**To:** design team
**Subject:** Kick-off, motor-driven bionic arm with a five-finger hand

Our rehabilitation research group needs a powered right arm for its own experiments on how people command an artificial limb. It will be strapped to volunteers by a socket or bolted to a test stand. We expect to build ten a year.

**What it must do**
- Hold and lift 0.5 kg.
- Bend the elbow at least 80 degrees from straight, in 10 s or less with the hand empty.
- Roll the hand at least 160 degrees.
- Move each digit separately, and close it within 1 s.
- Keep the forearm up when power is lost.
- Work for an hour away from a wall socket.

**Limits**
- Mass: 2 kg at most, as it hangs on a person.
- Length: 800 mm at most, from mounting face to fingertips with the arm straight.
- Width: 140 mm at most anywhere between mounting face and wrist.
- Use: indoors, dry, 15 to 30 °C.

**What it connects to**
- Our sockets and stands have four M5 screws on an 80 mm circle, round a 60 mm opening.
- Volunteers wear a glove with five bend sensors, a muscle sensor or a single-channel brain-wave headset. All three must be able to command the arm.
- A laboratory computer connects by USB.

**Safety and care**
- One switch must cut every motor.
- Nobody wearing sensors may ever be connected to a charger through the arm.
- Laboratory staff must be able to readjust the fingers with hand tools.

**Money and making**
Parts and outside work should stay below EUR 1,500 an arm. Our own small 3D-printing workshop builds it. There is no budget for steel moulds, and two technicians assemble with hand tools and a bench drill.

---

**1. What half a kilo asks of the joints**

The elbow's worst case is a hanging upper arm with the forearm level. I estimate 0.65 kg for the forearm and 0.2 kg for the hand. The elbow then carries 4.9 N × 0.38 m + 6.4 N × 0.15 m + 2.0 N × 0.39 m = 3.6 N m. The fingers must hold 4.9 N by friction.

**2. Motors in the forearm, in two rows**

- *One motor for each finger joint* would mean 15 motors. At 60 g each, the ten extra ones bring a 1.7 kg arm to 2.3 kg, over the limit. So each digit gets one motor, and its joints settle round the object.
- *Motors in the palm* would move 0.3 kg about 270 mm further out. That adds 0.8 N m to the elbow, which would leave almost nothing of its 4.5 N m.
- *Five motors abreast in the forearm* need 106 mm, plus about 20 mm a side for the round shell. That is 146 mm, too wide.
- *Five one behind another* need three more rows of 55.5 mm. They lengthen the arm from 708 to about 875 mm, over the limit.

Three standard hobby servos therefore lie in front and two behind, and the forearm is 103 mm wide. The cost limit favours hobby servos, since driver and position sensor are built in.

**3. Two cords for each digit**

A return spring would pull against the grip, so each digit has a closing cord and an opening cord, both 0.8 mm thick. They wind on two drums on one servo, at radii of 6.0 and 4.9 mm. These are in the ratio of the cords' travels, so little slack arises. Full curl takes up to 21 mm, which is 197 of the servo's 270 degrees.

I take a third of stall torque as steady: 0.59 N m / 6 mm × 0.6 for friction = 59 N of cord pull. The thumb presses alone against the fingers, so it sets the grip: 59 N × 5 mm / 80 mm = 3.7 N at its pad. Silicone tips with a friction of 0.8 hold 2 × 0.8 × 3.7 = 5.9 N.

Cords stretch. The opening drum therefore sits in a star of 18 teeth on the closing drum, and one tooth takes up 1.7 mm. Small springs take up the remaining slack.

**4. A wrist with its middle left open**

Ten cords must pass through the rolling joint, so a motor on its axis is ruled out. The servo sits beside it and drives a hollow gear with an 11 mm bore. With 13 teeth on 18, 270 degrees of servo give 195 degrees of roll, of which 185 are used.

When all digits grip, the five cords pull the hand back with 5 × 0.59 N m / 6 mm = 490 N. On a plain printed seat this would cost 490 N × 0.2 × 14 mm = 1.4 N m, more than the drive's 1.18 N m peak. A 25 × 37 × 7 mm ball bearing takes the pull instead.

**5. An elbow that stays up**

A gear reduction could lift the load, but the forearm could drive it backwards when power fails. I use a screw and nut, 22 mm across with a lead of 8 mm.

- *Force:* 0.86 N m steady × 2π / 8 mm × 0.3 efficiency = 204 N. At full bend the lever is shortest, 22 mm, which gives 4.5 N m.
- *Speed:* the 59 mm stroke takes 7.3 turns, or 7.1 s at the servo's free speed.
- *Locking:* the thread's slope is 8 / (π × 19.5) = 0.13. With 45-degree flanks it holds if friction exceeds 0.09. Greased plastic can fall below that, so the screw needs a friction ring on a one-way clutch, which drags only as the forearm sinks, with at least 3.6 N m / 22 mm × 8 mm / 2π = 0.21 N m.

A bought lead screw would need machined ends and a coupling. A sintered one has journal, drive pegs and the stop's keyed seat in one piece, which serves the cost limit. A second ball bearing takes the thrust, and the servo gives torque only. A potentiometer geared to the joint reads the elbow's angle.

**6. The way of the forces through plastic**

The screw's pull enters two ribs on the forearm's rear lid. It goes on through two M3 screws and two tenons into the end cap, then through the elbow link to the hinge pins. The side plates are 6 mm thick and printed flat, so this force runs along their layers.

In the forearm, the servo bed leans on two stops in the open trough. A cross bar ties the stops, so that the cords don't spread the walls.

**7. Battery, heat and the person wearing it**

The 7.4 V, 2.6 Ah pack and the 6 V converter lie on the outer side plate's reinforcer, under the panels. All seven servos starting together draw 5 × 2.3 + 2.0 + 3.2 = 16.7 A, within the converter's 20 A peak. The pack then gives 16.7 A × 6 V / 0.95 / 7.4 V = 14 A through a 7.5 A fuse, which bears that only briefly. This start has to be tested, and if the fuse opens, the controller must start the servos in turn. Digits are backed off to 0.25 A once they grip, and friction in gears and cords must then keep the hold. So a held grip leaves 5 × 0.25 A × 6 V = 7.5 W in the forearm. Vents carry heat away, and the motors are cut when a probe on the thumb's servo reads 60 °C.

Charger and worn sensors share one 12-way socket, so only one can be plugged in.

**Making, at ten a year**

Hard moulds are out, so the shape of each printed piece follows its way of printing.
- **PLA, filament:** hand, side plates, most of the frame. Fingers lie on their backs so that layers run lengthwise, and pin holes are drilled.
- **PETG, filament:** servo bed, cord guides, end cap, bearing cap and outer reinforcer, which stand near warm parts.
- **PA12, sintered:** the painted shells and panels, and small pieces with pegs or thin flanges. The elbow servo's holder is also sintered, as its pressed bush would split printed layers.
- **Silicone, moulded:** five fingertips, which snap over hard cores.
- **Bought:** seven servos with disc horns, two 6805 bearings, steel dowels and clevis pins, springs, pack, converter, switch, fuse and screws.

**Wiring**

The six forearm servos' leads end on a board in the forearm, and the elbow servo's goes to the controller in the upper arm. Only one power pair and one nine-core cable cross the elbow, in a slack bow between cable ties. No finger cord crosses it.

**Assembly**

1. Drill pin holes, paint the shells, and glue the shell sections in pairs.
2. Build the wrist: servo, pinion, bearing, gear, clevis, collar. Glue its housing to the trough.
3. Fit the forearm's board, servo bed, servos, guides and springs, then the end cap with the elbow link, and wire the board.
4. Bolt the wings and thumb base to the palm, pin on the fingers, and bolt the hand to the wrist.
5. Loop the cords on the drums, thread them with the wrist at mid travel, tie them in the fingertips, push on the silicone, and close the lid.
6. Build the elbow drive, and close the side plates over it.
7. Join the elbow at its timing marks, wire the controller, plug in the pack, fit the panels, and push in the fuse last.

**Service**

To tighten a cord, support the forearm, take out the elbow drive's shoulder screw and two lid screws, and lift the lid. Then loosen the drum's screw and lift the opening drum and turn it on by a tooth.

**Check against the brief**

| Target | Verdict |
|---|---|
| Lift 0.5 kg | To be tested: 3.6 of 4.5 N m at full bend, with estimated masses and screw friction |
| Hold 0.5 kg | To be tested: 5.9 N against 4.9 N |
| Elbow 80° | Met: 90° |
| Elbow in 10 s | To be tested: 7.1 s at free speed |
| Roll 160° | Met: 185° |
| Digits separate, closed in 1 s | Separate: met. Time to be tested: 0.6 s at free speed |
| Forearm stays up | To be tested with the friction ring on the screw, as thread friction alone may not hold it |
| One hour | To be tested: 19 Wh / 14.5 W = 1.3 h with grip and elbow always working |
| 2 kg | To be weighed: 1.7 kg estimated |
| 800 mm long | Met: 708 mm, which leaves 92 mm for the clutch on the elbow screw |
| 140 mm wide | Met: 122 mm |
| Indoors, dry, 15 to 30 °C | Dry rooms need no seals. Heat to be tested at 30 °C with a held grip and the wrist servo under load: PLA softens near 60 °C, and if the collar beside the wrist servo comes close to that, it must be PETG |
| Mounting, USB | Met: four M5 inserts lie on an 80 mm circle, and the USB window lies inside the 60 mm opening |
| Three sensors | To be tested: one socket has ten contacts for them |
| One switch | Met: it cuts the supply to all motors |
| Sensors or charger, never both | Met for the arm's own charger, missed over USB. The USB link isn't isolated, so a laptop must run on its battery while sensors are worn. A USB isolator with patient protection to IEC 60601-1 must be built in behind the window, where no cable can bypass it |
| Finger adjustment | Met with hand tools, but the elbow drive must be unpinned first |
| EUR 1,500 | Not costed: bought parts and sintering must be priced before release. Hobby servos, the one-piece screw, repeated finger pieces and the lack of hard moulds serve it |

**Weak spots I accept, save where I name a change**

- At 90 degrees of bend the hand doesn't reach the mouth.
- Elbow to fingertip is 512 mm, long for many wearers.
- The grip's margin is thin, and falls with more cord friction. To hold twice the load, the thumb's servo must squeeze with 2 × 4.9 / 5.9 = 1.7 times its steady torque, a little over half of stall, before it is backed off. Its heat, the cord load and the hold afterwards have to be tested.
- Fingers and wrist have no brake. They hold by servo torque and friction. A load may slip when power is cut, so the palm needs an eye for a short tether to it.
- At full stall the elbow screw's pegs would be overloaded, so the controller must stop that servo at 2 A.
- The arm isn't sealed, and its PLA pieces soften in a hot car.

The model below still lacks isolator, clutch and tether eye. All three hold up its release, as each protects a person. The elbow screw has no free length for the clutch, so screw and upper arm must grow by its width.

design.py (build123d, millimetres) builds the pieces and their assembly, and ends with product, the parts list, where each made piece names the folder of its shop programs. Its other words: bodies: what moves as one, the first standing still; joins: how the copies of a body hold; joints: a tree, each at 0 in the pose drawn; flexible: thin and springy; loops: pins that close a linkage; couples: gears, screws, belts and cables; cables: drawn only; order: each copy with the way it comes from, and how far; show: about six seconds of the product at work; stands: false if it is held, hung or bolted down; mounted: what a wall, door or bench holds; carries: the load of its use; yearly: how many are made in a year; spec: the ratings, loads, sizes and flows of such a product; drives: what moves each axis; tools: tool points with their payload. Part 1 of 4:

FILE: design.py
"""Bionic arm: upper arm with screw-driven elbow, forearm with six servos, rolling wrist and cord-driven hand."""

import functools
import math
from collections import namedtuple

from build123d import *


# ---- Fits of printed pieces
PLAY = 0.3  # between pieces that move on each other
PUSH = 0.15  # a side, in spigots that are pushed together or glued
SNUG = 0.1  # on the diameter: drilled holes round the wrist and eye bolts, and journals in bearings
SEAT_PLAY = 0.2  # on the diameter: the printed seats in which the bearings are bedded with glue
LEAD_IN = 0.5  # chamfer at the mouth of a seat
BACKLASH = 0.4  # of each pair of printed gears

# ---- Pose and travel
ELBOW_HEIGHT = 43.5
ELBOW_BEND = 60  # from the straight arm
ELBOW_RANGE = (-60, 30)  # from the straight arm to a right angle
ELBOW_STOP = -62  # here the keeper's finger meets the nut's dog; half a degree past full bend the nut lands on the bearing cap
WRIST_RANGE = (-180, 5)  # from palm down to a little past palm up: 256 of the servo's 270 degrees
HAND_PITCH = 4  # toward the palm, at the wrist bolt
FINGER_CURL = (80, 80, 60)  # knuckle, middle joint, end joint
THUMB_CURL = (50, 55, 65)  # base, knuckle, end joint
WING_CURL = 12

# ---- Screws: wood and tapping screws form their own thread in a pilot of 0.8 d, which also locks them; metric ones in metal get thread lock
Screw = namedtuple("Screw", "kind d length")
SERVO_SCREW = Screw("TAPPING", 2.9, 9.5)
PLATE_SCREW = Screw("TAPPING", 2.9, 13)
SMALL_SCREW = Screw("TAPPING", 2.2, 6.5)
SUNK_8, SUNK_10, SUNK_12 = (Screw("WOOD", 2.5, length) for length in (8, 10, 12))
FRAME_10, FRAME_12, FRAME_16, FRAME_20 = (Screw("WOOD", 3, length) for length in (10, 12, 16, 20))
LID_SCREW = Screw("ISO10642", 3, 10)
HORN_SCREW = Screw("ISO10642", 3, 14)
ELBOW_HORN_SCREW = Screw("ISO7045", 3, 6)
PALM_BOLT = Screw("ISO4762", 5, 55)
WRIST_BOLT = Screw("ISO4762", 6, 65)
NUTS = {5: (8, 4.7, 1.5), 6: (10, 5.2, 1.8)}  # ISO 7040: across flats, height, nylon collar
WASHERS = {5: (5.3, 10, 1), 6: (6.4, 12, 1.6)}  # ISO 7089: bore, diameter, thickness
LID_NUT = (5.5, 2.4)  # ISO 4032 M3: across flats, height
RING_INSERT = (5, 8)  # heat-set: thread, length

# ---- The elbow drive's eye swings in a wrapped bush, on a shoulder screw ISO 7379
EYE_BUSH, BUSH_PRESS = (6, 8, 10), 0.1  # bore, diameter, length; the eye is drilled so much smaller
SHOULDER_D, SHOULDER_L, SHOULDER_FIT, SHOULDER_RELIEF, SHOULDER_HEAD = 6, 20, 0.02, 2, (10, 4.5)
SHOULDER_THREAD, SHOULDER_NECK = (5, 9.5), (3.86, 2.4)  # diameter, and length from the shoulder

# ---- Ball bearing 6805 in the wrist and on the elbow's screw
BEARING_BORE, BEARING_D, BEARING_W, INNER_RING_D = 25, 37, 7, 28.8
SHAFT_SHOULDER, SEAT_SHOULDER = 28.5, 33.5  # each touches one ring
CIRCLIP_GROOVE, CIRCLIP_T = 23.9, 1.2  # DIN 471 25

# ---- Hobby servos: the underside of the ears is z = 0, the output stands on the z axis, the long end points to -x
Servo = namedtuple("Servo", "length width ears ear_t holes_x holes_y hole up down axis boss boss_h spline teeth spline_h screw")
SERVO = Servo(40.4, 20, 54.5, 2.5, 49.5, 10, 4.4, 10, 26.7, 10.1, 13, 1.6, 5.9, 25, 3.8, 3)  # standard size
SERVO_ROOM = 0.25  # a side, in the windows
SPLINE_PLAY = 0.02
LEAD_UP = 4  # the lead leaves the case this far above its bottom
LEAD_SLOT, PLUG_WAY = (3.5, 5), 9  # depth and width of the slot that a lead slides down; width of a hole that its plug passes
HORN_D, HORN_T, HORN_PCD, HORN_HOLE, HORN_CAP = 21, 2, 14, 3.2, 1.2
PEG_D = 3  # four pegs in the horn's holes carry the torque
HORN_ANGLES = range(0, 360, 90)

# ---- Forearm: the elbow axis is y, the hand lies toward -x. Rows: x, half width, centre z, half height, fullness above, below
FOREARM = [(-266, 34, -9.8, 27.5, 2.3, 2.9), (-245, 34.5, -9, 27.7, 2.3, 2.8), (-225, 35.5, -8, 28, 2.3, 2.6), (-200, 38, -6, 30, 2.3, 2.4),
           (-175, 42, -4, 33.5, 2.3, 2.3), (-150, 46.5, -2, 38, 2.3, 2.3), (-125, 50, -1, 41.5, 2.3, 2.3), (-105, 51.5, -0.5, 43, 2.3, 2.3),
           (-85, 51, -1.5, 42, 2.3, 2.3), (-60, 47.5, -4.5, 38, 2.3, 2.4), (-35, 42.5, -6, 33, 2.4, 2.4), (-8, 37.5, -6.5, 27.5, 2.4, 2.4)]
WALL = 2.2
CAP_BACK, CAP_FRONT = -8, -11.5
SHELL_SEAM, HOUSING_BACK, COLLAR_BACK, COLLAR_FRONT = -122, -225, -266, -296
PARTING = 6  # height of the seam between trough and lid
SPIGOT_L, SPIGOT_T = 5, 1.8
LID_LIP_W = 24  # the lip that tucks under the wrist housing
LID_SCREW_AT, LID_NUT_Z = (-19, 19.5), 9.7
LID_TENONS = ((-19.5, -15.5), (2, 11), 2.5)  # x, y on each side, depth
SEAM_TABS_X, SEAM_TAB = (-170, -60), (12, 3)  # length, and depth in the trough
BULKHEAD_FRONT, BULKHEAD_Z = -25, 15  # of the lid
CHEEK_FRONT, CHEEK_Y = -21, 26.5  # of the end cap
CAP_SCREWS_AT = [(31, 1), (-31, 1), (12, -28.5), (-12, -28.5)]  # y, z
CAP_WINDOW = (16.5, -17.5, 12)  # half width, bottom, top
EYE = (-22, 36)  # x, z of the bolt through the ribs
EYE_R, RIB_GAP, RIB_T = 7.5, EYE_BUSH[2] + 2 * PLAY, (SHOULDER_L - EYE_BUSH[2]) / 2 - PLAY
RIB_OUTLINE = [(-76, 33), (-38, 44), (-22, 43.4), (-15, 36), (-12.5, 21), (-12.5, 15), (-76, 15)]
# Air comes in low on the outer flank, beside the servos, and leaves by the lid and by the end cap's window
VENTS = {"trough": ((-110, -50), (-22, -6)), "lid": ((-110, -74), (9, 19))}  # x of the first and last slot, and z of their ends
VENT_W, VENT_PITCH = 2.5, 6

# ---- Finger drives in the forearm
BED_TOP, BED_FLOOR = -2.5, (-32, -29.8)
BED_HALF = 21
REAR_ROW_X, REAR_ROW_Y = -50.1, 15  # middle of the cases
FRONT_ROW_X, FRONT_ROW_Y = -105.6, 21.5
BED_BACK, BED_FRONT = -21.5, -147
BED_ARM, BED_RAIL = (-131, 43, -9.5), (35, -6.5)  # back, half span and underside of the front arms; half span and underside of the rails
BED_SHELF_Y, BED_SHELF_T, BED_STOP_Y = 40, 8, 33  # in the front trough, under and ahead of the arms
STOP_BAR_X, STOP_TIP = (-166.5, -162.5), (-200, 38)  # a cross bar ties the two stops, which run out into the walls
SPINE_TOP, BED_SCREWS_X, BED_SCREW_Z = -10, (-44, -54, -64), -25.5
PROBE, PROBE_AT = (4, 20), (14.5, -18)  # diameter and length of the temperature probe; its y and z in the bed's front bar
# The two drums are in the ratio of the cords' travels in the fingers: closing cord on the pulley, opening cord on the drum above it
DRUM_D, FLANGE_D, GROOVES_Z, GROOVES_W, PULLEY_TOP = (11.2, 9), (16, 14), (18.8, 22.1), (1.6, 1.4), 23.6
PULLEY_HUB = (8.6, 24.8)  # diameter and top, under the screw's head
STAR_TEETH, STAR_R, STAR_H, STAR_PLAY = 18, (6.8, 5.8), 1, 0.1  # between pulley and opening drum: one tooth takes up 1.7 mm of cord
CORD_SLEEVE, LOOP_ROOM, CORD_WINDOW = (3.2, 4, 6), 6, 2  # both cords' loops lie round a smooth sleeve on the horn screw
CORD_ANCHORS = (-160, -200)  # the windows' angle, in the way that each cord is wound: neither cord ever runs off its drum
REAR_GUIDE_X, FRONT_GUIDE_X, GUIDE_TOP, GUIDE_T = -74, -136.5, 24, 6
GUIDE_POST = (4.5, 11.5)  # half width, top
CORD_LANES = {"thumb": (19, 25), "index": (9.5, 13.2), "middle": (4.5, -3), "ring": (-9.5, -13.2), "little": (-19, -25)}  # y in the guides
FOOT_T, TENSIONER_T, TENSIONER_HALF = 3, 2.5, 28
GUIDE_SCREWS_AT = (-143, 16)
SPRING_BAR, SPRING_LEAN = (-153.5, -12.5), 18  # x and z of the bar that the lower hooks go round; the springs lean forward
SPRING_BAR_D, SPRING_EYE_W = 3, 2.5
SPRING_D, SPRING_WIRE, SPRING_FREE, SPRING_FITTED = 5, 0.5, 17.5, 23  # lengths inside the hooks
EYELET_D, CORD_D = 2.4, 0.8
HUB_BOARD = (54, 40)
HUB_BOARD_AT = (-195, 0, -24)
HUB_HOLES = [(-23, 15), (-23, -15), (23, 15)]
BOARD_T, BOARD_HOLE, BOARD_CORNER = 1.6, 3.2, 2

# ---- Wrist
ROLL_Y, ROLL_Z, WRIST_X = -6, -7, -310
COLLAR_NOSE = (1, -5, 32, 25)  # centre y, z, half width, half height of the front face
BLISTER = [(-286, -28, -22), (COLLAR_BACK, -36, -35), (-238, -33, -30)]  # over the wrist servo's ear: x, and y of its upper and lower edge
BLISTER_Z = (-19, -26)
COLLAR_FLOOR = -287
COLLAR_SCREW_X, COLLAR_SCREW_ANGLES = -261, (32, 148, 270)
MODULE, PRESSURE_ANGLE = 1.25, 25
GEAR_TEETH, PINION_TEETH, GEAR_W = 18, 13, 11
GEAR_BACK, WRIST_SERVO_X = -273.5, -254
GEAR_FLANGE, PINION_BASE_T, WRIST_BORE = (36, 2), 2, 11
DISC_D, DISC_T, DISC_GAP = 44, 5, 0.4
CLEVIS_Y, PALM_LUG_Y = (10, 19), (19, 27)  # the lugs are filed to a push fit
SLEEVE = (6.2, 8)  # bore and diameter of the spacer on the wrist bolt
CLEVIS_SCREW_PITCH = 13

# ---- Hand: the wrist bolt is the y axis, x points to the fingers, z out of the palm, the thumb lies toward -y
PALM_T, PALM_BACK, PALM_EDGE, PALM_CORNER = 15, 9.7, 2, 1.2
Knuckle = namedtuple("Knuckle", "width height tongue pin lever")  # lever: from the pin to each cord
LARGE, MEDIUM, SMALL = Knuckle(17, 15, 7.4, 16, 5), Knuckle(15, 13, 6.6, 14, 4.2), Knuckle(13.4, 12, 6.2, 12, 3.6)
Digit = namedtuple("Digit", "x y heading lengths knuckles")
DIGITS = {"thumb": Digit(65, -60, -44, (36, 24), (LARGE, MEDIUM)),
          "index": Digit(102, -39, -10, (44, 30, 13), (LARGE, MEDIUM, SMALL)),
          "middle": Digit(102, -11.5, -7, (44, 30, 13), (LARGE, MEDIUM, SMALL)),
          "ring": Digit(89, 14, 0, (36, 23, 13), (LARGE, MEDIUM, SMALL)),
          "little": Digit(71, 39, 8, (26, 19, 13), (MEDIUM, SMALL, SMALL))}
FINGER_TIP, THUMB_TIP = (11.8, 14), (13.4, 21)  # diameter, length
TIP_WALL, TIP_LIP = 1.6, (0.4, 1.6)  # of the silicone on its core; depth and width of the lip that holds it on
CORD_PIN_AT, CORD_PIN_L, KNOT_SLOT = 4.5, 8, (2.6, 8)  # in the core: the dowel that the cords are tied to, and its slot
PIN_D, PIN_SEAT, PIN_FREE = 3, 3.1, 3.2  # ISO 2338 dowels, glued in the fork and free in the tongue
CHANNEL_D, LANE_PITCH, TONGUE_MOUTH = 2, 3.6, 3.5  # a tongue's channels end so far behind its pin
LIP_R, LIP_DROP = 2, 0.8  # the closing cord bends round a lip in each tongue, and its channel lies so much deeper there
WING_START, WING_ANGLE = (18, 27), -35  # the slanted bolt's head and heading
WING_LUG, WING_SPLIT, WING_END = 6, 25, 46  # along that bolt
LITTLE_SLOT, RING_SLOT, SLOT_DEPTH = (12, 20), (30, 39), 4
THUMB_AXIS_Y, THUMB_HEAD_X, THUMB_NOTCH, THUMB_SLOT = -33, 16, (23.7, 63), (35, 46)
NUT_DEPTH = 48.6  # from a palm bolt's head to its captive nut
COVER_DOME = [(-8, 4.6), (50, 6.5), (100, 5.2)]  # x, depth of the back covers
COVER_RADIUS, COVER_REAR = 230, -6
PALM_COVER_SCREWS = [(24, -20), (80, -2), (84, -22)]
WING_COVER_FIXINGS = {"ring": ((62, 19), (74, 21)), "little": ((52, 34.5), (42, 33.5)), "thumb": ((56, -42), (34, -41))}  # screw, peg
FINGER_COVER_T = 1.3

# ---- Upper arm: x runs from the elbow to the top ring, z to the front
PLATE_Y = (25.5, 31.5)
TAIL_R = 7.7
ARM_TOP, RING_T, RING_D, RING_BORE, RING_Z, RING_PCD = 186, 10, 100, 62, 3, 80
RING_FLOOR, USB_WINDOW, USB_Z = 2.5, (15, 10), -17.7  # the floor shuts the ring's bore over the elbow's screw
PLATE_OUTLINE = [(-7, -3), (-2, -19), (16, -22), (100, -24), (160, -28), (ARM_TOP, -28), (ARM_TOP, 44), (168, 51), (164, 45), (142, 45),
                 (124, 60), (52, 62), (50, 12), (22, 8), (0, 7)]
PLATE_WINDOWS = [[(60, 10), (60, 48), (104, 42)], [(80, -10), (108, -6), (108, 26)], [(146, 8), (172, 12), (172, 34), (146, 30)]]
PIVOT_D, PIVOT_FIT, PIVOT_HEAD, PIVOT_L, CLIP_GROOVE = 8, 0.05, (11, 1.5), 14, 6
LUG_Y, LUG_R, LINK_BASE = (19, 25.2), 8, -5
LINK_SCREWS_AT = [(y, z) for y in (-22, 22) for z in (-6.5, 6.5)]
LOOM_NOTCH = ((-24.5, -19.8), -10.6)  # y and top of the open slot for the cables in cap and link
TRUNNION = (120.5, 22)
SCREW_D, SCREW_CORE, SCREW_LEAD = 22, 17, 8
THREAD_PLAY = PLAY * math.sqrt(2)  # on the radius, which leaves the running play between the flanks; the thread is greased
KEEPER_T, KEEPER_GAP, KEEPER_KEY, KEEPER_FINGER = 3, 0.5, (10, 4), (14.5, 8)  # square and depth of its key; reach and width of its finger
FLANGE_T, HORN_GAP, CAP_LIP = 3, 0.5, 3.5
NUT_H, NUT_W, NUT_PIVOT_DEPTH, NUT_SINK = 14, 32, 12, 5
NUT_DOG = ((0, 7), (11.8, 18))  # x and y
HOLDER_EYE_R = 8.5
SERVO_STANDOFF = 20  # from the eye to the servo's bottom
HOLDER_HALF, HOLDER_END, HOLDER_TAIL = 18.7, 22, (-39, 13.5)  # the tail's end and half width
HOLDER_FOOT = [(-HOLDER_END, 37), (-15, 22), (-11, 18), (-3, 9), (8, 9), (HOLDER_END, 15.5)]
BEARING_CAP_HALF, BEARING_SCREWS_AT = 21.5, (17.5, 14.6)
BRACE_X, BRACE_Z, BRACE_HALF = (23, 47), (-20, -12), 4  # it meets the outer plate further up, past the potentiometer
SECTOR_TEETH, POT_TEETH, POT_ANGLE, SECTOR_SPAN = 24, 12, -25, (-5, 3)
POT_D, POT_DEPTH, POT_BUSH, POT_SHAFT, POT_LENGTH, POT_FLAT, POT_REACH, POT_TAB = 16.5, 8.5, 7, 6, 15, 4.5, 17.5, 7.8  # 16 mm potentiometer
POT_FLOOR, POT_CUP = 2.5, (21, 8)
POT_SCREWS_AT = [(37, -12), (37, -2)]
REINFORCER_T, REINFORCER_LOW = 4.5, 60
REINFORCER_SCREWS_AT = [(73, -6), (76, 54), (137, 36), (122, -14.5)]
FEET_Z = {"side": (49, 59), "rear": (-8, 2)}
FOOT_X, TONGUE_T, PANEL_SLIDE = (54, 57.5), 2, 5
SPACER_X, SPACER_Z, SPACER_SCREWS_X = (98, 126), (51, 60), (108, 120)
TRAY_X, TRAY_Z, TRAY_SCREWS_X = (116, ARM_TOP), (-7, 0), (124, 166)
RING_LUG_X, RING_LUG_Z, RING_LUG_T, RING_SCREWS_Z = 174, (-24, 33), 4, (-17, 5, 28)
WIRE_NOTCH = (134, 173, -13)  # in the outer plate and reinforcer

# Panel rows: x, then y and z of one edge, y and z of the other, and the bulge between them
PANEL_T = 2.2
FRONT_PANEL = [(x, -y, z, y, z, bulge) for x, y, z, bulge in [
    (43, 8, 97.3, 1), (48, 15, 95.7, 3.3), (57, 22, 92, 7), (70, 29, 84.5, 13.5), (89, 35, 75, 19), (104, 38, 67, 23),
    (117, 37.5, 62, 24), (133, 36, 58, 22), (150, 34.5, 54.5, 17.5), (162, 34, 51.5, 14), (ARM_TOP, 27, 41, 13)]]
NECK_X, NECK_HALF = 162, 22
SIDE_PANEL = [(42, 34, 88, 58, 53, 4), (57, 32, 84, 60, 49, 5), (76, 31, 76, 61, 43, 5.5), (89, 32, 70, 61, 39, 5.5), (104, 33.5, 63, 61, 35, 5),
              (117, 34, 59.5, 61, 32, 5), (133, 34, 56.5, 60, 29, 5), (150, 34, 53.5, 58, 24, 4.5), (165, 34, 49.5, 56, 19, 4),
              (ARM_TOP, 34, 41, 52, 12, 3)]
REAR_PANEL = [(0, 54, 34, 35, -11, 3), (33, 57, 34, 35, -16, 4), (61, 60, 31, 35, -20, 5), (93, 61, 24, 35, -25, 5), (127, 60, 16, 35, -31, 5),
              (150, 58, 13, 35, -36, 5), (ARM_TOP, 54, 13, 35, -42, 4)]
REAR_LOW_END = [(35, 38), (12, 13), (2, -5), (14, -19)]
POT_SCALLOP = [(7, 3), (31, 3), (38, -4)]  # the outer one clears the potentiometer
REAR_TOP_END = [(155, 17), (173, -10), (184, -35), (184, -40)]
PANEL_SCREWS_AT = {"front": (10, 43), "side": (41, 19), "rear": (27, -33.5)}  # y, z
TAB_X, GUSSET_L = 177, 24  # the panels' top tabs reach from here to the ring; the rear ones have a gusset

# ---- Electrics in the upper arm
PACK, PACK_AT, PACK_FLOOR = (68, 37, 19), (97, 26), 1.2  # two 18650 cells
STRAP_X, STRAP_W, STRAP_T, STRAP_FOOT, STRAP_PAD, STRAP_SPAN = 88, 12, 1.6, 2.5, 2.5, 24
# The pack's keyed plug, XT30 (2+2): two power contacts and two for charging
PACK_PLUG, PACK_PLUG_AT, PACK_PLUG_SUNK = (15.6, 5.4), (117, -2.5), 1.5  # width and thickness; x and z of the socket's mouth
PACK_SOCKET_L, PACK_PLUG_L, PACK_PLUG_NOSE = 11, 7, 5.5
PACK_CONTACTS = {"charge": -5.2, "red": 0, "black": 5}  # across the plug
CONVERTER, CONVERTER_AT, CONVERTER_HOLES, CONVERTER_PAD = (32, 28, 11), (155, 10), [(-13, 11), (13, -11)], 2.5
CONVERTER_VENT = 16
MODULE_AT, MODULE_BOARD, MODULE_ROWS = (8.8, 0), (43.2, 17.8), 15.24  # Arduino Nano
CONTROL_BOARD, CONTROL_AT = (67, 46), (150.5, -10)
CONTROL_HOLES = [(29.5, 18.5), (-29.5, -18.5), (29.5, -18.5), (-29.5, 7)]  # two for the board, two shared with the back cover
BACK_COVER_Z, BACK_COVER_T, BACK_COVER_HALF = -42, 2, 22.5
SWITCH_AT, FUSE_AT, SENSOR_SOCKET_AT = (171, -3.5), (156, 9), (137, 3)  # x, y
SWITCH_CUT, FUSE_CUT, SENSOR_SOCKET_D, SOCKET_TAG_R, SOCKET_WAYS = (19.2, 13), (16.8, 7.8), 12, 4.2, 12
FUSE_HEAD, FUSE_BLADE, FUSE_PITCH, FUSE_DEPTH = (10.9, 3.8, 8.8), (2.8, 0.8, 7.5), 8.1, 4  # mini blade fuse
# Cable ties hold the cables on each side of the elbow, against a sunk bar
TIE_W, TIE_T, TIE_HEAD = 2.5, 1, (4.7, 3.6, 5)
TIE_BAR, TIE_BUNDLE, TIE_Z = 3, 3, (-20.6, -11.2)
TROUGH_TIE, PLATE_TIE_X = (-104, -39), 70  # x and y of the bar's face
# Connectors on the boards: ways, middle of the pin row, and its turn
Plug = namedtuple("Plug", "kind ways x y turn")
PLUG_SIZES = {"KK": (2.54, 5.8, 15), "XH": (2.5, 5.8, 9.8), "terminal": (5, 8, 11)}  # pitch, depth, height with the plug in
HUB_PLUGS = {"J1": Plug("terminal", 2, 22, -11, 90), "J2": Plug("XH", 9, 1.5, -14.5, 0),
             **{f"J{3 + k}": Plug("KK", 3, (13, -8.5)[k // 3], (13.2, 3.8, -5.6)[k % 3], 0) for k in range(6)}, "J9": Plug("XH", 2, 1, 15.5, 0)}
CONTROL_PLUGS = {"J1": Plug("terminal", 2, -9, -17, 0), "J2": Plug("terminal", 2, -21, 17, 270), "J3": Plug("XH", 9, -2, 18, 0),
                 "J4": Plug("KK", 3, -29, -3.5, 90), "J5": Plug("XH", 3, -22.6, -3.5, 90), "J6": Plug("XH", 10, 11, -17.5, 0)}


# ================================================================ Frames and sizes that follow from the above

def polar(r, angle):
    return r * math.cos(math.radians(angle)), r * math.sin(math.radians(angle))


def seat(at, out):
    """Where a screw's head bears, and the way that the head points."""
    return Location(Plane(at, z_dir=out))


def frame(at, x_dir, z_dir):
    return Location(Plane(at, x_dir=x_dir, z_dir=z_dir))


def spot(place, *xyz):
    return (place * Pos(*xyz)).position


def heading(place, *xyz):
    return spot(place, *xyz) - place.position


def row_at(rows, x):
    """The row at x, on curves that pass through the given rows and never overshoot them."""
    k = max(0, min(len(rows) - 2, sum(r[0] <= x for r in rows) - 1))
    rate = lambda i: [(v - u) / (rows[i + 1][0] - rows[i][0]) for u, v in zip(rows[i], rows[i + 1])]
    slope = lambda i: [2 * p * q / (p + q) if p * q > 0 else 0 for p, q in zip(rate(max(i - 1, 0)), rate(min(i, len(rows) - 2)))]
    h = rows[k + 1][0] - rows[k][0]
    t = (x - rows[k][0]) / h
    return [(1 + 2 * t) * (1 - t) ** 2 * a + t * (1 - t) ** 2 * h * p + t * t * (3 - 2 * t) * b + t * t * (t - 1) * h * q
            for a, b, p, q in zip(rows[k], rows[k + 1], slope(k), slope(k + 1))]


def steps(a, b, most):
    n = max(1, math.ceil(abs(b - a) / most))
    return [a + (b - a) * k / n for k in range(n + 1)]


def ear_holes(servo):
    middle = servo.axis - servo.length / 2
    return [Pos(middle + i * servo.holes_x / 2, j * servo.holes_y / 2, servo.ear_t) for i in (-1, 1) for j in (-1, 1)]


def spline_top(servo):
    return servo.up + servo.boss_h + servo.spline_h


def skin_seat(x, y, z):
    """A sunk screw's seat on the forearm's skin, where the ray from the section's centre along (y, z) meets it."""
    _, b, zc, h, above, below = row_at(FOREARM, x)
    n = above if z > 0 else below
    r = (abs(y / b) ** n + abs(z / h) ** n) ** (-1 / n)
    out = Vector(0, math.copysign(abs(r * y / b) ** (n - 1) / b, y), math.copysign(abs(r * z / h) ** (n - 1) / h, z)).normalized()
    return seat(Vector(x, r * y, zc + r * z) - out * 0.3, out)


def skin_top(x, y):
    _, b, zc, h, n, _ = row_at(FOREARM, x)
    return zc + h * (1 - abs(y / b) ** n) ** (1 / n)


def skin_side(x, z, inset):
    _, b, zc, h, n, _ = row_at(FOREARM, x)
    return (b - inset) * (1 - ((z - zc) / (h - inset)) ** n) ** (1 / n)


def reach(knuckle):
    """From a finger pin to the end of its fork or tongue."""
    return knuckle.height / 2 + 0.2


def channel_z(lever, side):
    """A cord's channel in a tongue or in the palm: side is 1 for the closing cord and -1 for the opening one."""
    return lever - LIP_DROP if side > 0 else -lever


def cord_travel(knuckle, angle):
    """What a joint takes of the closing cord, which spans the bend from the tongue's channel to the fork's."""
    (c, s), mouth = polar(1, angle), reach(knuckle) + PLAY
    bent = (mouth * c - knuckle.lever * s, mouth * s + knuckle.lever * c)
    return TONGUE_MOUTH + mouth - math.dist(bent, (-TONGUE_MOUTH, knuckle.lever))


def eye_at(angle):
    return spot(FORE * Rot(0, angle, 0), EYE[0], 0, EYE[1])


def screw_turn(length):
    """The elbow screw's angle with the nut so far from the eye: its thread lies in the nut's."""
    return -360 * ((length - FLANGE_Z) / SCREW_LEAD % 1)


def root(name, across=0.0):
    """A point of the face on which a digit's first tongue stands."""
    at = spot(KNUCKLES[name], -reach(DIGITS[name].knuckles[0]) - PLAY, across, 0)
    return at.X, at.Y


def on_wing(along, out):
    at = spot(WING, along, out, 0)
    return at.X, at.Y


X, Y, Z = Vector(1, 0, 0), Vector(0, 1, 0), Vector(0, 0, 1)
SIDES = (-1, 1)  # inner (toward the body), outer
FORE = Pos(0, 0, ELBOW_HEIGHT)
UPPER = FORE * Rot(0, -ELBOW_BEND, 0)
WRIST = FORE * Pos(WRIST_X, ROLL_Y, ROLL_Z) * Rot(0, 0, 180)
HAND = WRIST * Rot(0, -HAND_PITCH, 0)

# In the hand
KNUCKLES = {name: Pos(d.x, d.y) * Rot(0, 0, d.heading) for name, d in DIGITS.items()}
PINS = {name: [KNUCKLES[name] * Pos(sum(d.lengths[:k]), 0) for k in range(len(d.lengths) + 1)]
        for name, d in DIGITS.items()}  # the last is the tip's seat
WING = Pos(*WING_START) * Rot(0, 0, WING_ANGLE)
THUMB_AXIS = Pos(THUMB_HEAD_X, THUMB_AXIS_Y)
HINGE_R = PALM_T / 2
HINGE_FACE = -HINGE_R - 0.4
PALM_OUTLINE = [(PALM_BACK, PALM_LUG_Y[1]), (PALM_BACK + 1, PALM_LUG_Y[1]), on_wing(0, -4.8), on_wing(0, 6.5), on_wing(WING_LUG, 11),
                on_wing(WING_LUG, HINGE_FACE),
                on_wing(WING_END + PLAY, HINGE_FACE), on_wing(WING_END + PLAY, 4.5), (82, 3), root("middle", 9), root("middle", -9), root("index", 9),
                root("index", -9),
                (76, -47), (THUMB_NOTCH[1], -41), (THUMB_NOTCH[1], THUMB_AXIS_Y - HINGE_FACE), (THUMB_NOTCH[0], THUMB_AXIS_Y - HINGE_FACE),
                (THUMB_NOTCH[0], -40.5),
                (THUMB_HEAD_X, -39.5), (THUMB_HEAD_X, -PALM_LUG_Y[1]), (PALM_BACK, -PALM_LUG_Y[1])]
OUTLINES = {"little": [on_wing(WING_LUG + PLAY, -HINGE_R), on_wing(WING_LUG + PLAY, 11.5), (40, 39.5), root("little", 8), root("little", -8),
                       on_wing(WING_SPLIT, 12), on_wing(WING_SPLIT, -HINGE_R)],
            "ring": [on_wing(WING_SPLIT + PLAY, -HINGE_R), on_wing(WING_SPLIT + PLAY, 9), (65, 28), root("ring", 9), root("ring", -8.5),
                     on_wing(WING_END, 7.5), on_wing(WING_END, -HINGE_R)],
            "thumb": [(THUMB_NOTCH[0] + PLAY, THUMB_AXIS_Y + HINGE_R), (THUMB_NOTCH[1] - PLAY, THUMB_AXIS_Y + HINGE_R), (THUMB_NOTCH[1] - PLAY, -45),
                      root("thumb", 8.5), root("thumb", -8.5), (39, -47), (THUMB_NOTCH[0] + PLAY, -40.5)]}
LANES = {name: (k - 2) * LANE_PITCH for k, name in enumerate(DIGITS)}
# The cords' ways through the palm, and on through thumb base and wings; the opening cords run behind the pins
PALM_TURNS = {"thumb": [(40, THUMB_AXIS_Y - HINGE_FACE)], "index": [(68, -24.5), root("index")], "middle": [(56, -12.5), root("middle")],
              "ring": [on_wing(33, HINGE_FACE)], "little": [on_wing(15, HINGE_FACE)]}
PALM_WAYS = {name: [(*at, LARGE.lever) for at in [(PALM_BACK, LANES[name]), *turns]] for name, turns in PALM_TURNS.items()}
WING_MOUTHS = {"thumb": (43, THUMB_AXIS_Y - SLOT_DEPTH), "ring": on_wing(36, SLOT_DEPTH), "little": on_wing(16.5, SLOT_DEPTH)}
WING_WAYS = {name: [(*at, LARGE.lever), (*root(name), DIGITS[name].knuckles[0].lever)] for name, at in WING_MOUTHS.items()}
COVER_SEAT_Z = {"palm": -11.5, "ring": -12, "little": -10.2, "thumb": -11.3}
COVER_SEATS = {"palm": [seat((x, y, COVER_SEAT_Z["palm"]), -Z) for x, y in PALM_COVER_SCREWS],
               **{name: [seat((*at, COVER_SEAT_Z[name]), -Z)] for name, (at, _) in WING_COVER_FIXINGS.items()}}

# In the forearm
SERVO_SHIFT = SERVO.length / 2 - SERVO.axis
SERVOS = {"thumb": Pos(FRONT_ROW_X + SERVO_SHIFT, FRONT_ROW_Y, BED_TOP), "index": Pos(REAR_ROW_X + SERVO_SHIFT, REAR_ROW_Y, BED_TOP),
          "middle": Pos(FRONT_ROW_X - SERVO_SHIFT, 0, BED_TOP) * Rot(0, 0, 180), "ring": Pos(REAR_ROW_X + SERVO_SHIFT, -REAR_ROW_Y, BED_TOP),
          "little": Pos(FRONT_ROW_X + SERVO_SHIFT, -FRONT_ROW_Y, BED_TOP)}
HORN_TOP = spline_top(SERVO) + HORN_CAP
HORN_SEAT = Pos(0, 0, PULLEY_HUB[1])
CORD_R = [(d + CORD_D) / 2 for d in DRUM_D]
GROOVES = [(z - w / 2, z + w / 2) for z, w in zip(GROOVES_Z, GROOVES_W)]
PROBE_PLACE = seat((FRONT_ROW_X - SERVO.length / 2, *PROBE_AT), -X)  # its tip lies on the motor's end of the thumb's servo
# Every eyelet lies level with its drum; the cords of the rear servos pass between the front pulleys
FRONT_EYELETS = {name: [(y, BED_TOP + z) for y, z in zip(lanes, GROOVES_Z)] for name, lanes in CORD_LANES.items()}
REAR_EYELETS = {name: FRONT_EYELETS[name] for name in ("index", "ring")}
CLOSING_SIDES = {name: math.copysign(1, closing - opening) for name, (closing, opening) in CORD_LANES.items()}
WRIST_ENTRY = {name: [(GEAR_BACK + 1, ROLL_Y - lane * 0.4, ROLL_Z + z) for z in (3.1, 0.7)] for name, lane in LANES.items()}
SPRING_SHARE = (SPRING_BAR[0] - polar(SPRING_FITTED, SPRING_LEAN)[1] - FRONT_GUIDE_X + GUIDE_T / 2) / (GEAR_BACK - FRONT_GUIDE_X)
SPRINGS = {name: Pos(SPRING_BAR[0], y + (WRIST_ENTRY[name][1][1] - y) * SPRING_SHARE, SPRING_BAR[1]) * Rot(0, -SPRING_LEAN, 0)
           for name, (_, y) in CORD_LANES.items()}  # on the bar, under the opening cord's way to the wrist
GEAR_CENTRES = MODULE * (GEAR_TEETH + PINION_TEETH) / 2
PINION_Z = ROLL_Z - math.sqrt(GEAR_CENTRES ** 2 - (SERVO_SHIFT - ROLL_Y) ** 2)
MESH_ANGLE = math.degrees(math.atan2(ROLL_Z - PINION_Z, SERVO_SHIFT - ROLL_Y))
WRIST_SERVO = frame((WRIST_SERVO_X, SERVO_SHIFT, PINION_Z), Y, -X)
WRIST_GEAR = frame((GEAR_BACK, ROLL_Y, ROLL_Z), Y, -X)
JOURNAL_END = GEAR_BACK - COLLAR_FRONT + DISC_GAP
WRIST_BEARING = WRIST_GEAR * Pos(0, 0, JOURNAL_END - BEARING_W)
DISC_FACE = WRIST_X - COLLAR_FRONT + DISC_GAP + DISC_T  # behind the wrist bolt
CLEVIS_SCREWS = [(i * CLEVIS_SCREW_PITCH / 2, j * CLEVIS_SCREW_PITCH / 2) for i in SIDES for j in SIDES]
CLEVIS_SEATS = [seat((DISC_FACE, y, z), X) for y, z in CLEVIS_SCREWS]
COLLAR_SEATS = [skin_seat(COLLAR_SCREW_X, *polar(1, angle)) for angle in COLLAR_SCREW_ANGLES]
LID_SEATS = [Pos(LID_SCREW_AT[0], i * LID_SCREW_AT[1], round(skin_top(*LID_SCREW_AT) - 1.5, 1)) for i in SIDES]
LID_NUT_SEATS = [Pos(LID_SCREW_AT[0], i * LID_SCREW_AT[1], LID_NUT_Z) * Rot(0, 0, 90) for i in SIDES]
CAP_SEATS = [seat((CAP_BACK, y, z), X) for y, z in CAP_SCREWS_AT]
LINK_SEATS = [seat((CHEEK_FRONT, y, z), -X) for y, z in LINK_SCREWS_AT]
BED_SEATS = [Pos(x, 0, BED_SCREW_Z) for x in BED_SCREWS_X]
REAR_GUIDE_SEAT = Pos(REAR_GUIDE_X, 0, GUIDE_POST[1] + 6)
GUIDE_SEATS = [Pos(GUIDE_SCREWS_AT[0], i * GUIDE_SCREWS_AT[1], BED_TOP + FOOT_T + TENSIONER_T) for i in SIDES]
HUB = Pos(*HUB_BOARD_AT)
HUB_SEATS = [HUB * Pos(x, y, BOARD_T) for x, y in HUB_HOLES]
TROUGH_TIE_PLACE = frame((*TROUGH_TIE, sum(TIE_Z) / 2), X, Z)

# The elbow's actuator: z runs from the eye through the nut, x to the front
EYE_AT = eye_at(0)
PISTON = spot(UPPER, TRUNNION[0], 0, TRUNNION[1]) - EYE_AT
ACTUATOR = frame(EYE_AT, PISTON.cross(Y).normalized(), PISTON.normalized())
NUT_PLACE = ACTUATOR * Pos(0, 0, PISTON.length)
HOLDER_SERVO = Pos(0, 0, SERVO_STANDOFF + SERVO.down)
FLANGE_Z = SERVO_STANDOFF + SERVO.down + HORN_TOP + HORN_GAP
HOLDER_TOP = FLANGE_Z + FLANGE_T
CAP_TOP = HOLDER_TOP + BEARING_W + CAP_LIP
SCREW_TURN = Rot(0, 0, screw_turn(PISTON.length))
STOP_LENGTH = (NUT_PLACE.position - eye_at(ELBOW_STOP)).length
SCREW_TOP = STOP_LENGTH + NUT_H / 2 + KEEPER_GAP - FLANGE_Z  # at full bend the keeper stays 2 mm under the top ring's floor
ELBOW_OUTPUT = ACTUATOR * HOLDER_SERVO * SCREW_TURN
SCREW_PLACE = ACTUATOR * Pos(0, 0, FLANGE_Z) * SCREW_TURN
ELBOW_BEARING = ACTUATOR * Pos(0, 0, HOLDER_TOP)
BEARING_SEATS = [Pos(i * BEARING_SCREWS_AT[0], j * BEARING_SCREWS_AT[1], CAP_TOP) for i in SIDES for j in SIDES]
KEEPER_SEAT = Pos(0, 0, SCREW_TOP + KEEPER_T - LEAD_IN)

# In the upper arm
REINFORCER_Y = (PLATE_Y[1], PLATE_Y[1] + REINFORCER_T)
POT_AT = polar(MODULE * (SECTOR_TEETH + POT_TEETH) / 2, POT_ANGLE)
POT = frame((POT_AT[0], PLATE_Y[1] + POT_FLOOR, POT_AT[1]), -X, -Y)  # its lugs point to the front
POT_SEATS = [seat((x, PLATE_Y[1] + 2.5, z), Y) for x, z in POT_SCREWS_AT]
PIVOTS = {i: [seat((x, i * (PLATE_Y[1] - PIVOT_HEAD[1]), z), Y * i) for x, z in ((0, 0), TRUNNION)] for i in SIDES}
CLIP_DEPTH = PLATE_Y[1] - PIVOT_HEAD[1] - LUG_Y[0] + 0.2
SPACER_SEATS = {i: [seat((x, i * PLATE_Y[1], sum(SPACER_Z) / 2), Y * i) for x in SPACER_SCREWS_X] for i in SIDES}
TRAY_SEATS = {i: [seat((x, i * PLATE_Y[1], sum(TRAY_Z) / 2), Y * i) for x in TRAY_SCREWS_X] for i in SIDES}
BRACE_SEATS = {i: [seat((x, i * PLATE_Y[1], sum(BRACE_Z) / 2), Y * i)] for i, x in zip(SIDES, BRACE_X)}
FRAME_SEATS = {i: SPACER_SEATS[i] + TRAY_SEATS[i] + BRACE_SEATS[i] for i in SIDES}
REINFORCER_SEATS = {i: [seat((x, i * (PLATE_Y[0] + FRAME_10.length), z), Y * i) for x, z in REINFORCER_SCREWS_AT] for i in SIDES}
RING_SEATS = {i: [seat(((RING_LUG_X + ARM_TOP) / 2, i * (PLATE_Y[0] + FRAME_10.length), z), Y * i) for z in RING_SCREWS_Z] for i in SIDES}
PANEL_SEATS = {name: {i: seat((ARM_TOP + RING_T - 2.5, i * y, z), X) for i in SIDES} for name, (y, z) in PANEL_SCREWS_AT.items()}
INSERT_SEATS = [seat((ARM_TOP + RING_T, y, RING_Z + z), X) for y, z in (polar(RING_PCD / 2, angle) for angle in range(45, 360, 90))]
PACK_PLACE = frame((PACK_AT[0], PLATE_Y[1] + PACK_FLOOR, PACK_AT[1]), X, Y)
PACK_SOCKET = frame((PACK_PLUG_AT[0], REINFORCER_Y[1] - PACK_PLUG_SUNK + PACK_PLUG[1] / 2, PACK_PLUG_AT[1]), Z, X)
STRAP_SEATS = [seat((STRAP_X, REINFORCER_Y[1] + STRAP_PAD + STRAP_FOOT, PACK_AT[1] + i * STRAP_SPAN), Y) for i in SIDES]
CONVERTER_PLACE = frame((CONVERTER_AT[0], REINFORCER_Y[1] + CONVERTER_PAD, CONVERTER_AT[1]), X, Y)
CONVERTER_SEATS = [CONVERTER_PLACE * Pos(x, y, BOARD_T) for x, y in CONVERTER_HOLES]
CONTROL = frame((CONTROL_AT[0], 0, CONTROL_AT[1]), X, -Z)
CONTROL_SEATS = [CONTROL * Pos(x, y, BOARD_T) for x, y in CONTROL_HOLES[:2]]
BACK_COVER_SEATS = [CONTROL * Pos(x, y, BOARD_T + 5.5) for x, y in CONTROL_HOLES[2:]]
SWITCH = frame((*SWITCH_AT, BACK_COVER_Z), Y, -Z)
FUSE = frame((*FUSE_AT, BACK_COVER_Z), Y, -Z)
SENSOR_SOCKET = frame((*SENSOR_SOCKET_AT, BACK_COVER_Z), X, -Z)
PLATE_TIES = {i: frame((PLATE_TIE_X, i * PLATE_Y[0], sum(TIE_Z) / 2), X * i, -Z) for i in SIDES}


# ================================================================ Features

CUT, KEEP = Mode.SUBTRACT, Mode.INTERSECT
UP = (Align.CENTER, Align.CENTER, Align.MIN)
DOWN = (Align.CENTER, Align.CENTER, Align.MAX)
FAR = (-400, 400)


def both(half):
    return -half, half


def sided(side, span):
    return side * span[0], side * span[1]


def block(x, y, z, mode=Mode.ADD):
    """A box between two values on each axis."""
    with Locations((sum(x) / 2, sum(y) / 2, sum(z) / 2)):
        Box(abs(x[1] - x[0]), abs(y[1] - y[0]), abs(z[1] - z[0]), mode=mode)


def rod(a, b, d, mode=Mode.ADD):
    """A cylinder from one point to another."""
    way = Vector(b) - Vector(a)
    with Locations(seat(a, way)):
        Cylinder(d / 2, way.length, align=UP, mode=mode)


def prism(axis, corners, span, mode=Mode.ADD, r=0):
    """A polygon, with corners of radius r, drawn along an axis. Its points are (y, z), (x, z) or (x, y)."""
    plane, way = {"X": (Plane.YZ, X), "Y": (Plane.XZ, Y), "Z": (Plane.XY, Z)}[axis]
    with BuildSketch(plane.offset(min(span) * plane.z_dir.dot(way))) as outline:
        Polygon(*corners, align=None)
        if r:
            fillet(outline.vertices(), r)
    extrude(outline.sketch, amount=abs(span[1] - span[0]), dir=way, mode=mode)


def turned(profile, mode=Mode.ADD):
    """A profile of (r, z) revolved about the z axis."""
    with BuildSketch(Plane.XZ) as section:
        Polygon(*profile, align=None)
    revolve(section.sketch, Axis.Z, mode=mode)


def bore(place, d, depth):
    """A hole down from a seat, with a lead-in."""
    with Locations(place):
        CounterSinkHole(d / 2, d / 2 + LEAD_IN, depth, 90)


def head_d(screw):
    return {"WOOD": 2 * screw.d, "ISO10642": 2.24 * screw.d, "TAPPING": round(1.9 * screw.d, 1), "ISO7045": 5.6,
            "ISO4762": 1.5 * screw.d + 1}[screw.kind]


def sunk(screw):
    return screw.kind in ("WOOD", "ISO10642")


def screw_holes(seats, screw, depth, head_room=0):
    """Clearance holes under the seats, countersunk where the head is, and room for the head above them."""
    r, head = screw.d / 2, head_d(screw) / 2
    with Locations(*seats):
        Cylinder(r + 0.15, depth, align=DOWN, mode=CUT)
        if sunk(screw):
            Cone(r, head, head - r, align=DOWN, mode=CUT)
        if head_room:
            Cylinder(head + PLAY, head_room, align=UP, mode=CUT)


def pilot_holes(seats, screw, spare=1, share=0.8):
    with Locations(*seats):
        Cylinder(round(share * screw.d - 0.02, 1) / 2, screw.length + spare, align=DOWN, mode=CUT)


def insert_holes(seats, insert, depth):
    with Locations(*seats):
        Cylinder((insert[0] + 1) / 2, depth, align=DOWN, mode=CUT)


def horn_pegs(z, length=HORN_T):
    """They stand down from z into the horn's holes."""
    with BuildPart(mode=Mode.PRIVATE) as peg:
        turned([(0, 0), (PEG_D / 2, 0), (PEG_D / 2, PLAY - length), (PEG_D / 2 - PLAY, -length), (0, -length)])
    with Locations(*[(*polar(HORN_PCD / 2, angle), z) for angle in HORN_ANGLES]):
        add(peg.part)


def bearing_seat(z0, z1):
    """The profile of a seat from its shoulder at z0 to its mouth at z1."""
    r, way = (BEARING_D + SEAT_PLAY) / 2, math.copysign(1, z1 - z0)
    return [(SEAT_SHOULDER / 2, z0), (r, z0), (r, z1 - way * LEAD_IN), (r + LEAD_IN, z1), (0, z1)]


def tie_way(place, behind=TIE_T + 0.5):
    """Two slots and a passage that lead a cable tie round a bar. The bar's face is y = 0, and the cables lie on it along x."""
    half = (TIE_Z[1] - TIE_Z[0]) / 2
    with BuildPart(mode=Mode.PRIVATE) as way:
        block(both(TIE_W / 2 + 0.5), (-TIE_BAR - behind, 1), both(half + TIE_T + 1))
        block(FAR, (-TIE_BAR, 1), both(half), CUT)
    with Locations(place):
        add(way.part, mode=CUT)


def spline_outline(servo, grow=0.0):
    return [polar(servo.spline / 2 + grow - 0.3 * (k % 2), 180 * k / servo.teeth) for k in range(2 * servo.teeth)]

def gear_outline(teeth, turn=0.0):
    """Involute teeth with fully rounded roots, one of them at the angle turn."""
    pitch, pressure = MODULE * teeth / 2, math.radians(PRESSURE_ANGLE)
    base, tip, foot = pitch * math.cos(pressure), pitch + MODULE, pitch - 1.25 * MODULE
    start = max(base, foot + 0.4 * MODULE)
    involute = lambda a: math.tan(a) - a
    thick = MODULE * math.pi / 2 - BACKLASH / 2
    half = lambda r: math.degrees(thick / (2 * pitch) + involute(pressure) - involute(math.acos(min(base / r, 1))))
    radii = [start + (tip - start) * f for f in (0, 0.1, 0.3, 0.6, 1)]
    with BuildSketch() as wheel:
        with BuildLine():
            for k in range(teeth):
                at, gap = turn + 360 * k / teeth, 360 / teeth
                for way in (-1, 1):
                    Spline(*[polar(r, at + way * half(r)) for r in radii])
                ThreePointArc(polar(tip, at - half(tip)), polar(tip, at), polar(tip, at + half(tip)))
                ThreePointArc(polar(start, at + half(start)), polar(foot, at + gap / 2), polar(start, at + gap - half(start)))
        make_face()
    return wheel.sketch


def oval(x, y, z, b, h, above=2.0, below=None):
    """A section across x, 2 b wide and 2 h high; fullness 2 is an ellipse, 3 is full."""
    points, count = [], 24
    for k in range(count):
        c, s = polar(1, 360 * k / count - 90)
        n = above if s > 0 or below is None else below
        r = (abs(c) ** n + abs(s) ** n) ** (-1 / n)
        points.append(Vector(x, y + b * r * c, z + h * r * s))
    return Wire([Edge.make_spline(points, periodic=True, parameters=list(range(count + 1)))])


# ================================================================ Fingers

def joint_outline(knuckle):
    """Side view of a fork or tongue that points to +x: round on the palm side, square on the back, where it stops the straight finger."""
    r = reach(knuckle)
    with BuildSketch(Plane.XZ) as outline:
        Circle(r)
        Polygon((-r - 1, -r), (r, -r), (r, 0), (0, 0), (0, r), (-r - 1, r), align=None)
    return outline.sketch


@functools.cache
def joint_waste(knuckle, kind):
    """What is taken from a segment's end to leave a fork or a tongue."""
    r = reach(knuckle)
    with BuildPart() as waste:
        block((0.5, r + 2), both(knuckle.width), both(knuckle.height))
        extrude(joint_outline(knuckle), amount=knuckle.width, both=True, mode=CUT)
        if kind == "fork":
            block((-r - PLAY, r + 2), both(knuckle.tongue / 2 + PLAY), both(knuckle.height))
        else:
            for side in SIDES:
                block((-r - PLAY, r + 2), sided(side, (knuckle.tongue / 2, knuckle.width)), both(knuckle.height))
    return waste.part


@functools.cache
def tongue_ways(knuckle):
    """In a tongue: the groove round the hub that both cords run on, their channels, and the pin's hole."""
    r, closing = reach(knuckle), channel_z(knuckle.lever, 1)
    with BuildPart() as ways:
        block((-TONGUE_MOUTH, r + 1), both(CHANNEL_D / 2 + 0.1), both(r + 1))
        rod((0, -2, 0), (0, 2, 0), 2 * knuckle.lever - 1.2, CUT)
        block((-TONGUE_MOUTH, 0), both(2), both(knuckle.lever - CHANNEL_D / 2 - 0.2), CUT)
        rod((-r - 1, 0, -knuckle.lever), (0.5 - TONGUE_MOUTH, 0, -knuckle.lever), CHANNEL_D)
        with BuildLine(Plane.XZ):  # the closing cord's channel turns up round the lip, into the groove
            straight = Line((-r - 1, closing), (0.1 - TONGUE_MOUTH - LIP_R, closing))
            JernArc(straight @ 1, straight % 1, LIP_R + CHANNEL_D / 2, 90)
        with BuildSketch(Plane.YZ.offset(-r - 1)):
            with Locations((0, closing)):
                Circle(CHANNEL_D / 2)
        sweep()
        rod((0, -knuckle.tongue, 0), (0, knuckle.tongue, 0), PIN_FREE)
    return ways.part


def joint_end(place, knuckle, kind):
    with Locations(place):
        add(joint_waste(knuckle, kind), mode=CUT)
        if kind == "tongue":
            add(tongue_ways(knuckle), mode=CUT)
    if kind == "fork":
        rod(spot(place, 0, -knuckle.width, 0), spot(place, 0, knuckle.width, 0), PIN_SEAT, CUT)


def segment_skin(length, first, second, grow=0.0):
    """A finger segment's outer body, a little tapered between its two knuckles."""
    rows = [(0, first.width / 2, first.height / 2), (length * 0.6, second.width / 2 + 0.1, second.height / 2),
            (length, second.width / 2, second.height / 2)]
    span = steps(-reach(first) - 1, length + reach(second) + 1, 7)
    sizes = [row_at(rows, min(max(x, 0), length)) for x in span]
    return Solid.make_loft([oval(x, 0, 0, b + grow, h + grow, 2.8) for x, (_, b, h) in zip(span, sizes)])


def segment(digit, k):
    """The first segment has a fork at each end, the second a tongue and a fork."""
    length, (first, second) = DIGITS[digit].lengths[k], DIGITS[digit].knuckles[k:k + 2]
    with BuildPart() as part:
        add(segment_skin(length, first, second))
        joint_end(Rot(0, 0, 180), first, "tongue" if k else "fork")
        joint_end(Pos(length, 0), second, "fork")
        for side in SIDES:
            start = channel_z(first.lever, side) if k else side * first.lever
            rod((reach(first) + 0.5 * k, 0, start), (length - reach(second), 0, side * second.lever), CHANNEL_D + 0.2 * k, CUT)
    return part.part


def tip_core(d, length):
    """The hard core under a soft tip, along z, with a neck for the tip's lip."""
    r, (lip, neck), straight = d / 2 - TIP_WALL, TIP_LIP, length / 2
    with BuildPart() as core:
        with BuildSketch(Plane.XZ):
            with BuildLine():
                Polyline((0, length - TIP_WALL), (0, 0), (r - lip, 0), (r - lip, neck), (r, neck + lip), (r, straight))
                Spline((r, straight), (r * 0.7, straight + (straight - TIP_WALL) * 0.72), (0, length - TIP_WALL), tangents=[(0, 1), (-1, 0)])
            make_face()
        revolve(axis=Axis.Z)
    return core.part


def tip_body(d, length):
    with BuildPart() as body:
        with BuildSketch(Plane.XZ):
            with BuildLine():
                Spline((d / 2, 0), (d * 0.47, length * 0.55), (d * 0.33, length - d * 0.13), (0, length), tangents=[(0, 1), (-1, 0)])
                Polyline((0, length), (0, 0), (d / 2, 0))
            make_face()
        revolve(axis=Axis.Z)
    return body.part


def end_segment(digit, tip):
    """It ends in the tip's core. The cords come out in a slot of the core, and are tied there round a steel dowel."""
    length, knuckle = DIGITS[digit].lengths[-1], DIGITS[digit].knuckles[-1]
    r, (slot_w, slot_l), pin = reach(knuckle), KNOT_SLOT, length + CORD_PIN_AT
    rows = [(-r - 1, knuckle.width / 2, knuckle.height / 2, 2.8), (0, knuckle.width / 2, knuckle.height / 2, 2.8),
            (length, tip[0] / 2, tip[0] / 2, 2)]
    with BuildPart() as part:
        add(Solid.make_loft([oval(x, 0, 0, *row_at(rows, x)[1:]) for x in steps(-r - 1, length, 5)]))
        core = tip_core(*tip)
        with Locations(frame((length, 0, 0), Z, X)):
            add(core)
        joint_end(Rot(0, 0, 180), knuckle, "tongue")
        block((length, length + slot_l), both(slot_w / 2), FAR, CUT)
        rod((pin, -tip[0], 0), (pin, tip[0], 0), PIN_SEAT, CUT)
        for side in SIDES:
            rod((r + 0.5, 0, channel_z(knuckle.lever - 0.1, side)), (pin, 0, side * (PIN_D + CORD_D) / 2), CHANNEL_D + 0.1, CUT)
    return part.part


def tip_cap(d, length):
    """A silicone cap, which grips with a friction of 0.8. It is stretched over the core, and peels off when a cord is changed."""
    with BuildPart() as part:
        add(tip_body(d, length))
        add(tip_core(d, length), mode=CUT)
    return part.part


def finger_cover(digit):
    """A shell glued on the back of a finger's first segment."""
    length, (first, second) = DIGITS[digit].lengths[0], DIGITS[digit].knuckles[:2]
    with BuildPart() as part:
        add(segment_skin(length, first, second, FINGER_COVER_T + 0.1))
        block((reach(first) + 2 * PLAY, length - reach(second) - 2 * PLAY), FAR, (-first.height, -3.5), KEEP)
        add(segment_skin(length, first, second, 0.1), mode=CUT)
    return part.part


def make_long_proximal():
    return segment("index", 0)


def make_long_middle():
    return segment("index", 1)


def make_ring_proximal():
    return segment("ring", 0)


def make_ring_middle():
    return segment("ring", 1)


def make_little_proximal():
    return segment("little", 0)


def make_little_middle():
    return segment("little", 1)


def make_thumb_proximal():
    return segment("thumb", 0)


def make_finger_distal():
    return end_segment("index", FINGER_TIP)


def make_thumb_distal():
    return end_segment("thumb", THUMB_TIP)


def make_finger_tip():
    return tip_cap(*FINGER_TIP)


def make_thumb_tip():
    return tip_cap(*THUMB_TIP)


def make_long_finger_cover():
    return finger_cover("index")


def make_ring_finger_cover():
    return finger_cover("ring")


def make_little_finger_cover():
    return finger_cover("little")


# ================================================================ Palm

def palm_slab(outline, bevelled, r=0):
    """A piece of the palm; the sides that are listed are bevelled toward the palm's face."""
    prism("Z", outline, both(PALM_T / 2), r=r)
    for k, size in bevelled.items():
        a, b = Vector(*outline[k], PALM_T / 2), Vector(*outline[(k + 1) % len(outline)], PALM_T / 2)
        with Locations(frame((a + b) / 2, (b - a).normalized(), Z) * Rot(45, 0, 0)):
            Box((b - a).length + size, size * math.sqrt(2), size * math.sqrt(2), mode=CUT)


def root_tongue(digit):
    knuckle = DIGITS[digit].knuckles[0]
    with BuildPart() as tongue:
        extrude(joint_outline(knuckle), amount=knuckle.width, both=True)
        half, r = knuckle.tongue / 2, reach(knuckle)
        prism("Z", [(-2 * r, -half), (r, -half), (r, half), (-2 * r, half)], both(knuckle.height / 2), KEEP, r=PALM_CORNER)
    with Locations(KNUCKLES[digit]):
        add(tongue.part)
        add(tongue_ways(knuckle), mode=CUT)


def cord_channels(way):
    """Two channels along a line of (x, y, lever), one on each side of the pins; each stretch runs a little past its ends."""
    for side in SIDES:
        points = [Vector(x, y, channel_z(lever, side)) for x, y, lever in way]
        for a, b in zip(points, points[1:]):
            past = (b - a).normalized() * 1.2
            rod(a - past, b + past, CHANNEL_D + 0.2, CUT)


def bolt_way(axis, trap=False):
    """The hole of a palm bolt that lies along x of the axis, and the slot for its nut, which the back cover shuts."""
    rod(spot(axis, -1, 0, 0), spot(axis, PALM_BOLT.length + 1.5, 0, 0), PALM_BOLT.d + PLAY, CUT)
    if trap:
        flats, height, collar = NUTS[PALM_BOLT.d]
        with BuildSketch(Plane(axis * frame((NUT_DEPTH, 0, 0), Y, X))) as slot:
            RegularPolygon(flats / 2 + PUSH, 6, major_radius=False, rotation=30)
            Rectangle(flats + 2 * PUSH, PALM_T, align=(Align.CENTER, Align.MAX))
        extrude(slot.sketch, amount=height + collar + PLAY, mode=CUT)


def cover_fixing(name):
    pilot_holes(COVER_SEATS[name], SUNK_10)
    with Locations((*WING_COVER_FIXINGS[name][1], -PALM_T / 2)):
        Cylinder(1.5, 1.2, align=DOWN)  # clocks the cover


def make_palm():
    with BuildPart() as palm:
        palm_slab(PALM_OUTLINE, {3: PALM_EDGE, 8: 1, 12: PALM_EDGE, 13: PALM_EDGE, 17: PALM_EDGE})
        for side in SIDES:
            block((0, PALM_BACK), sided(side, PALM_LUG_Y), both(PALM_T / 2))
            rod((0, side * PALM_LUG_Y[0], 0), (0, side * PALM_LUG_Y[1], 0), PALM_T)
            bore(seat((0, side * PALM_LUG_Y[1], 0), Y * side), WRIST_BOLT.d + SNUG, PALM_LUG_Y[1] - PALM_LUG_Y[0])
        root_tongue("index")
        root_tongue("middle")
        bolt_way(WING, trap=True)
        bolt_way(THUMB_AXIS, trap=True)
        for way in PALM_WAYS.values():
            cord_channels(way)
        x, y, z = PALM_WAYS["thumb"][-1]
        prism("Z", [(x - 6, y - 3), (x + 3, y - 3), (x + 3, y + 2), (x - 6, y + 2)], (-z - 1.3, PALM_T), CUT,
              r=1)  # the thumb's cords come out here
        pilot_holes(COVER_SEATS["palm"], SUNK_10)
    return palm.part


def wing(name, slot, bevelled):
    with BuildPart() as part:
        palm_slab(OUTLINES[name], bevelled, PALM_CORNER)
        with BuildSketch(Plane(WING * frame((0, 0, 0), Y, X))):  # the face that stops the folded wing
            Polygon((-HINGE_R, 0), (-HINGE_R + 2, HINGE_R), (-HINGE_R + 2, PALM_T), (-PALM_T, PALM_T), (-PALM_T, 0), align=None)
        extrude(amount=PALM_BOLT.length, mode=CUT)
        prism("Z", [on_wing(slot[0], -PALM_T), on_wing(slot[1], -PALM_T), on_wing(slot[1], SLOT_DEPTH), on_wing(slot[0], SLOT_DEPTH)], FAR, CUT)
        root_tongue(name)
        bolt_way(WING)
        cord_channels(WING_WAYS[name])
        cover_fixing(name)
    return part.part


def make_ring_wing():
    return wing("ring", RING_SLOT, {2: 1})
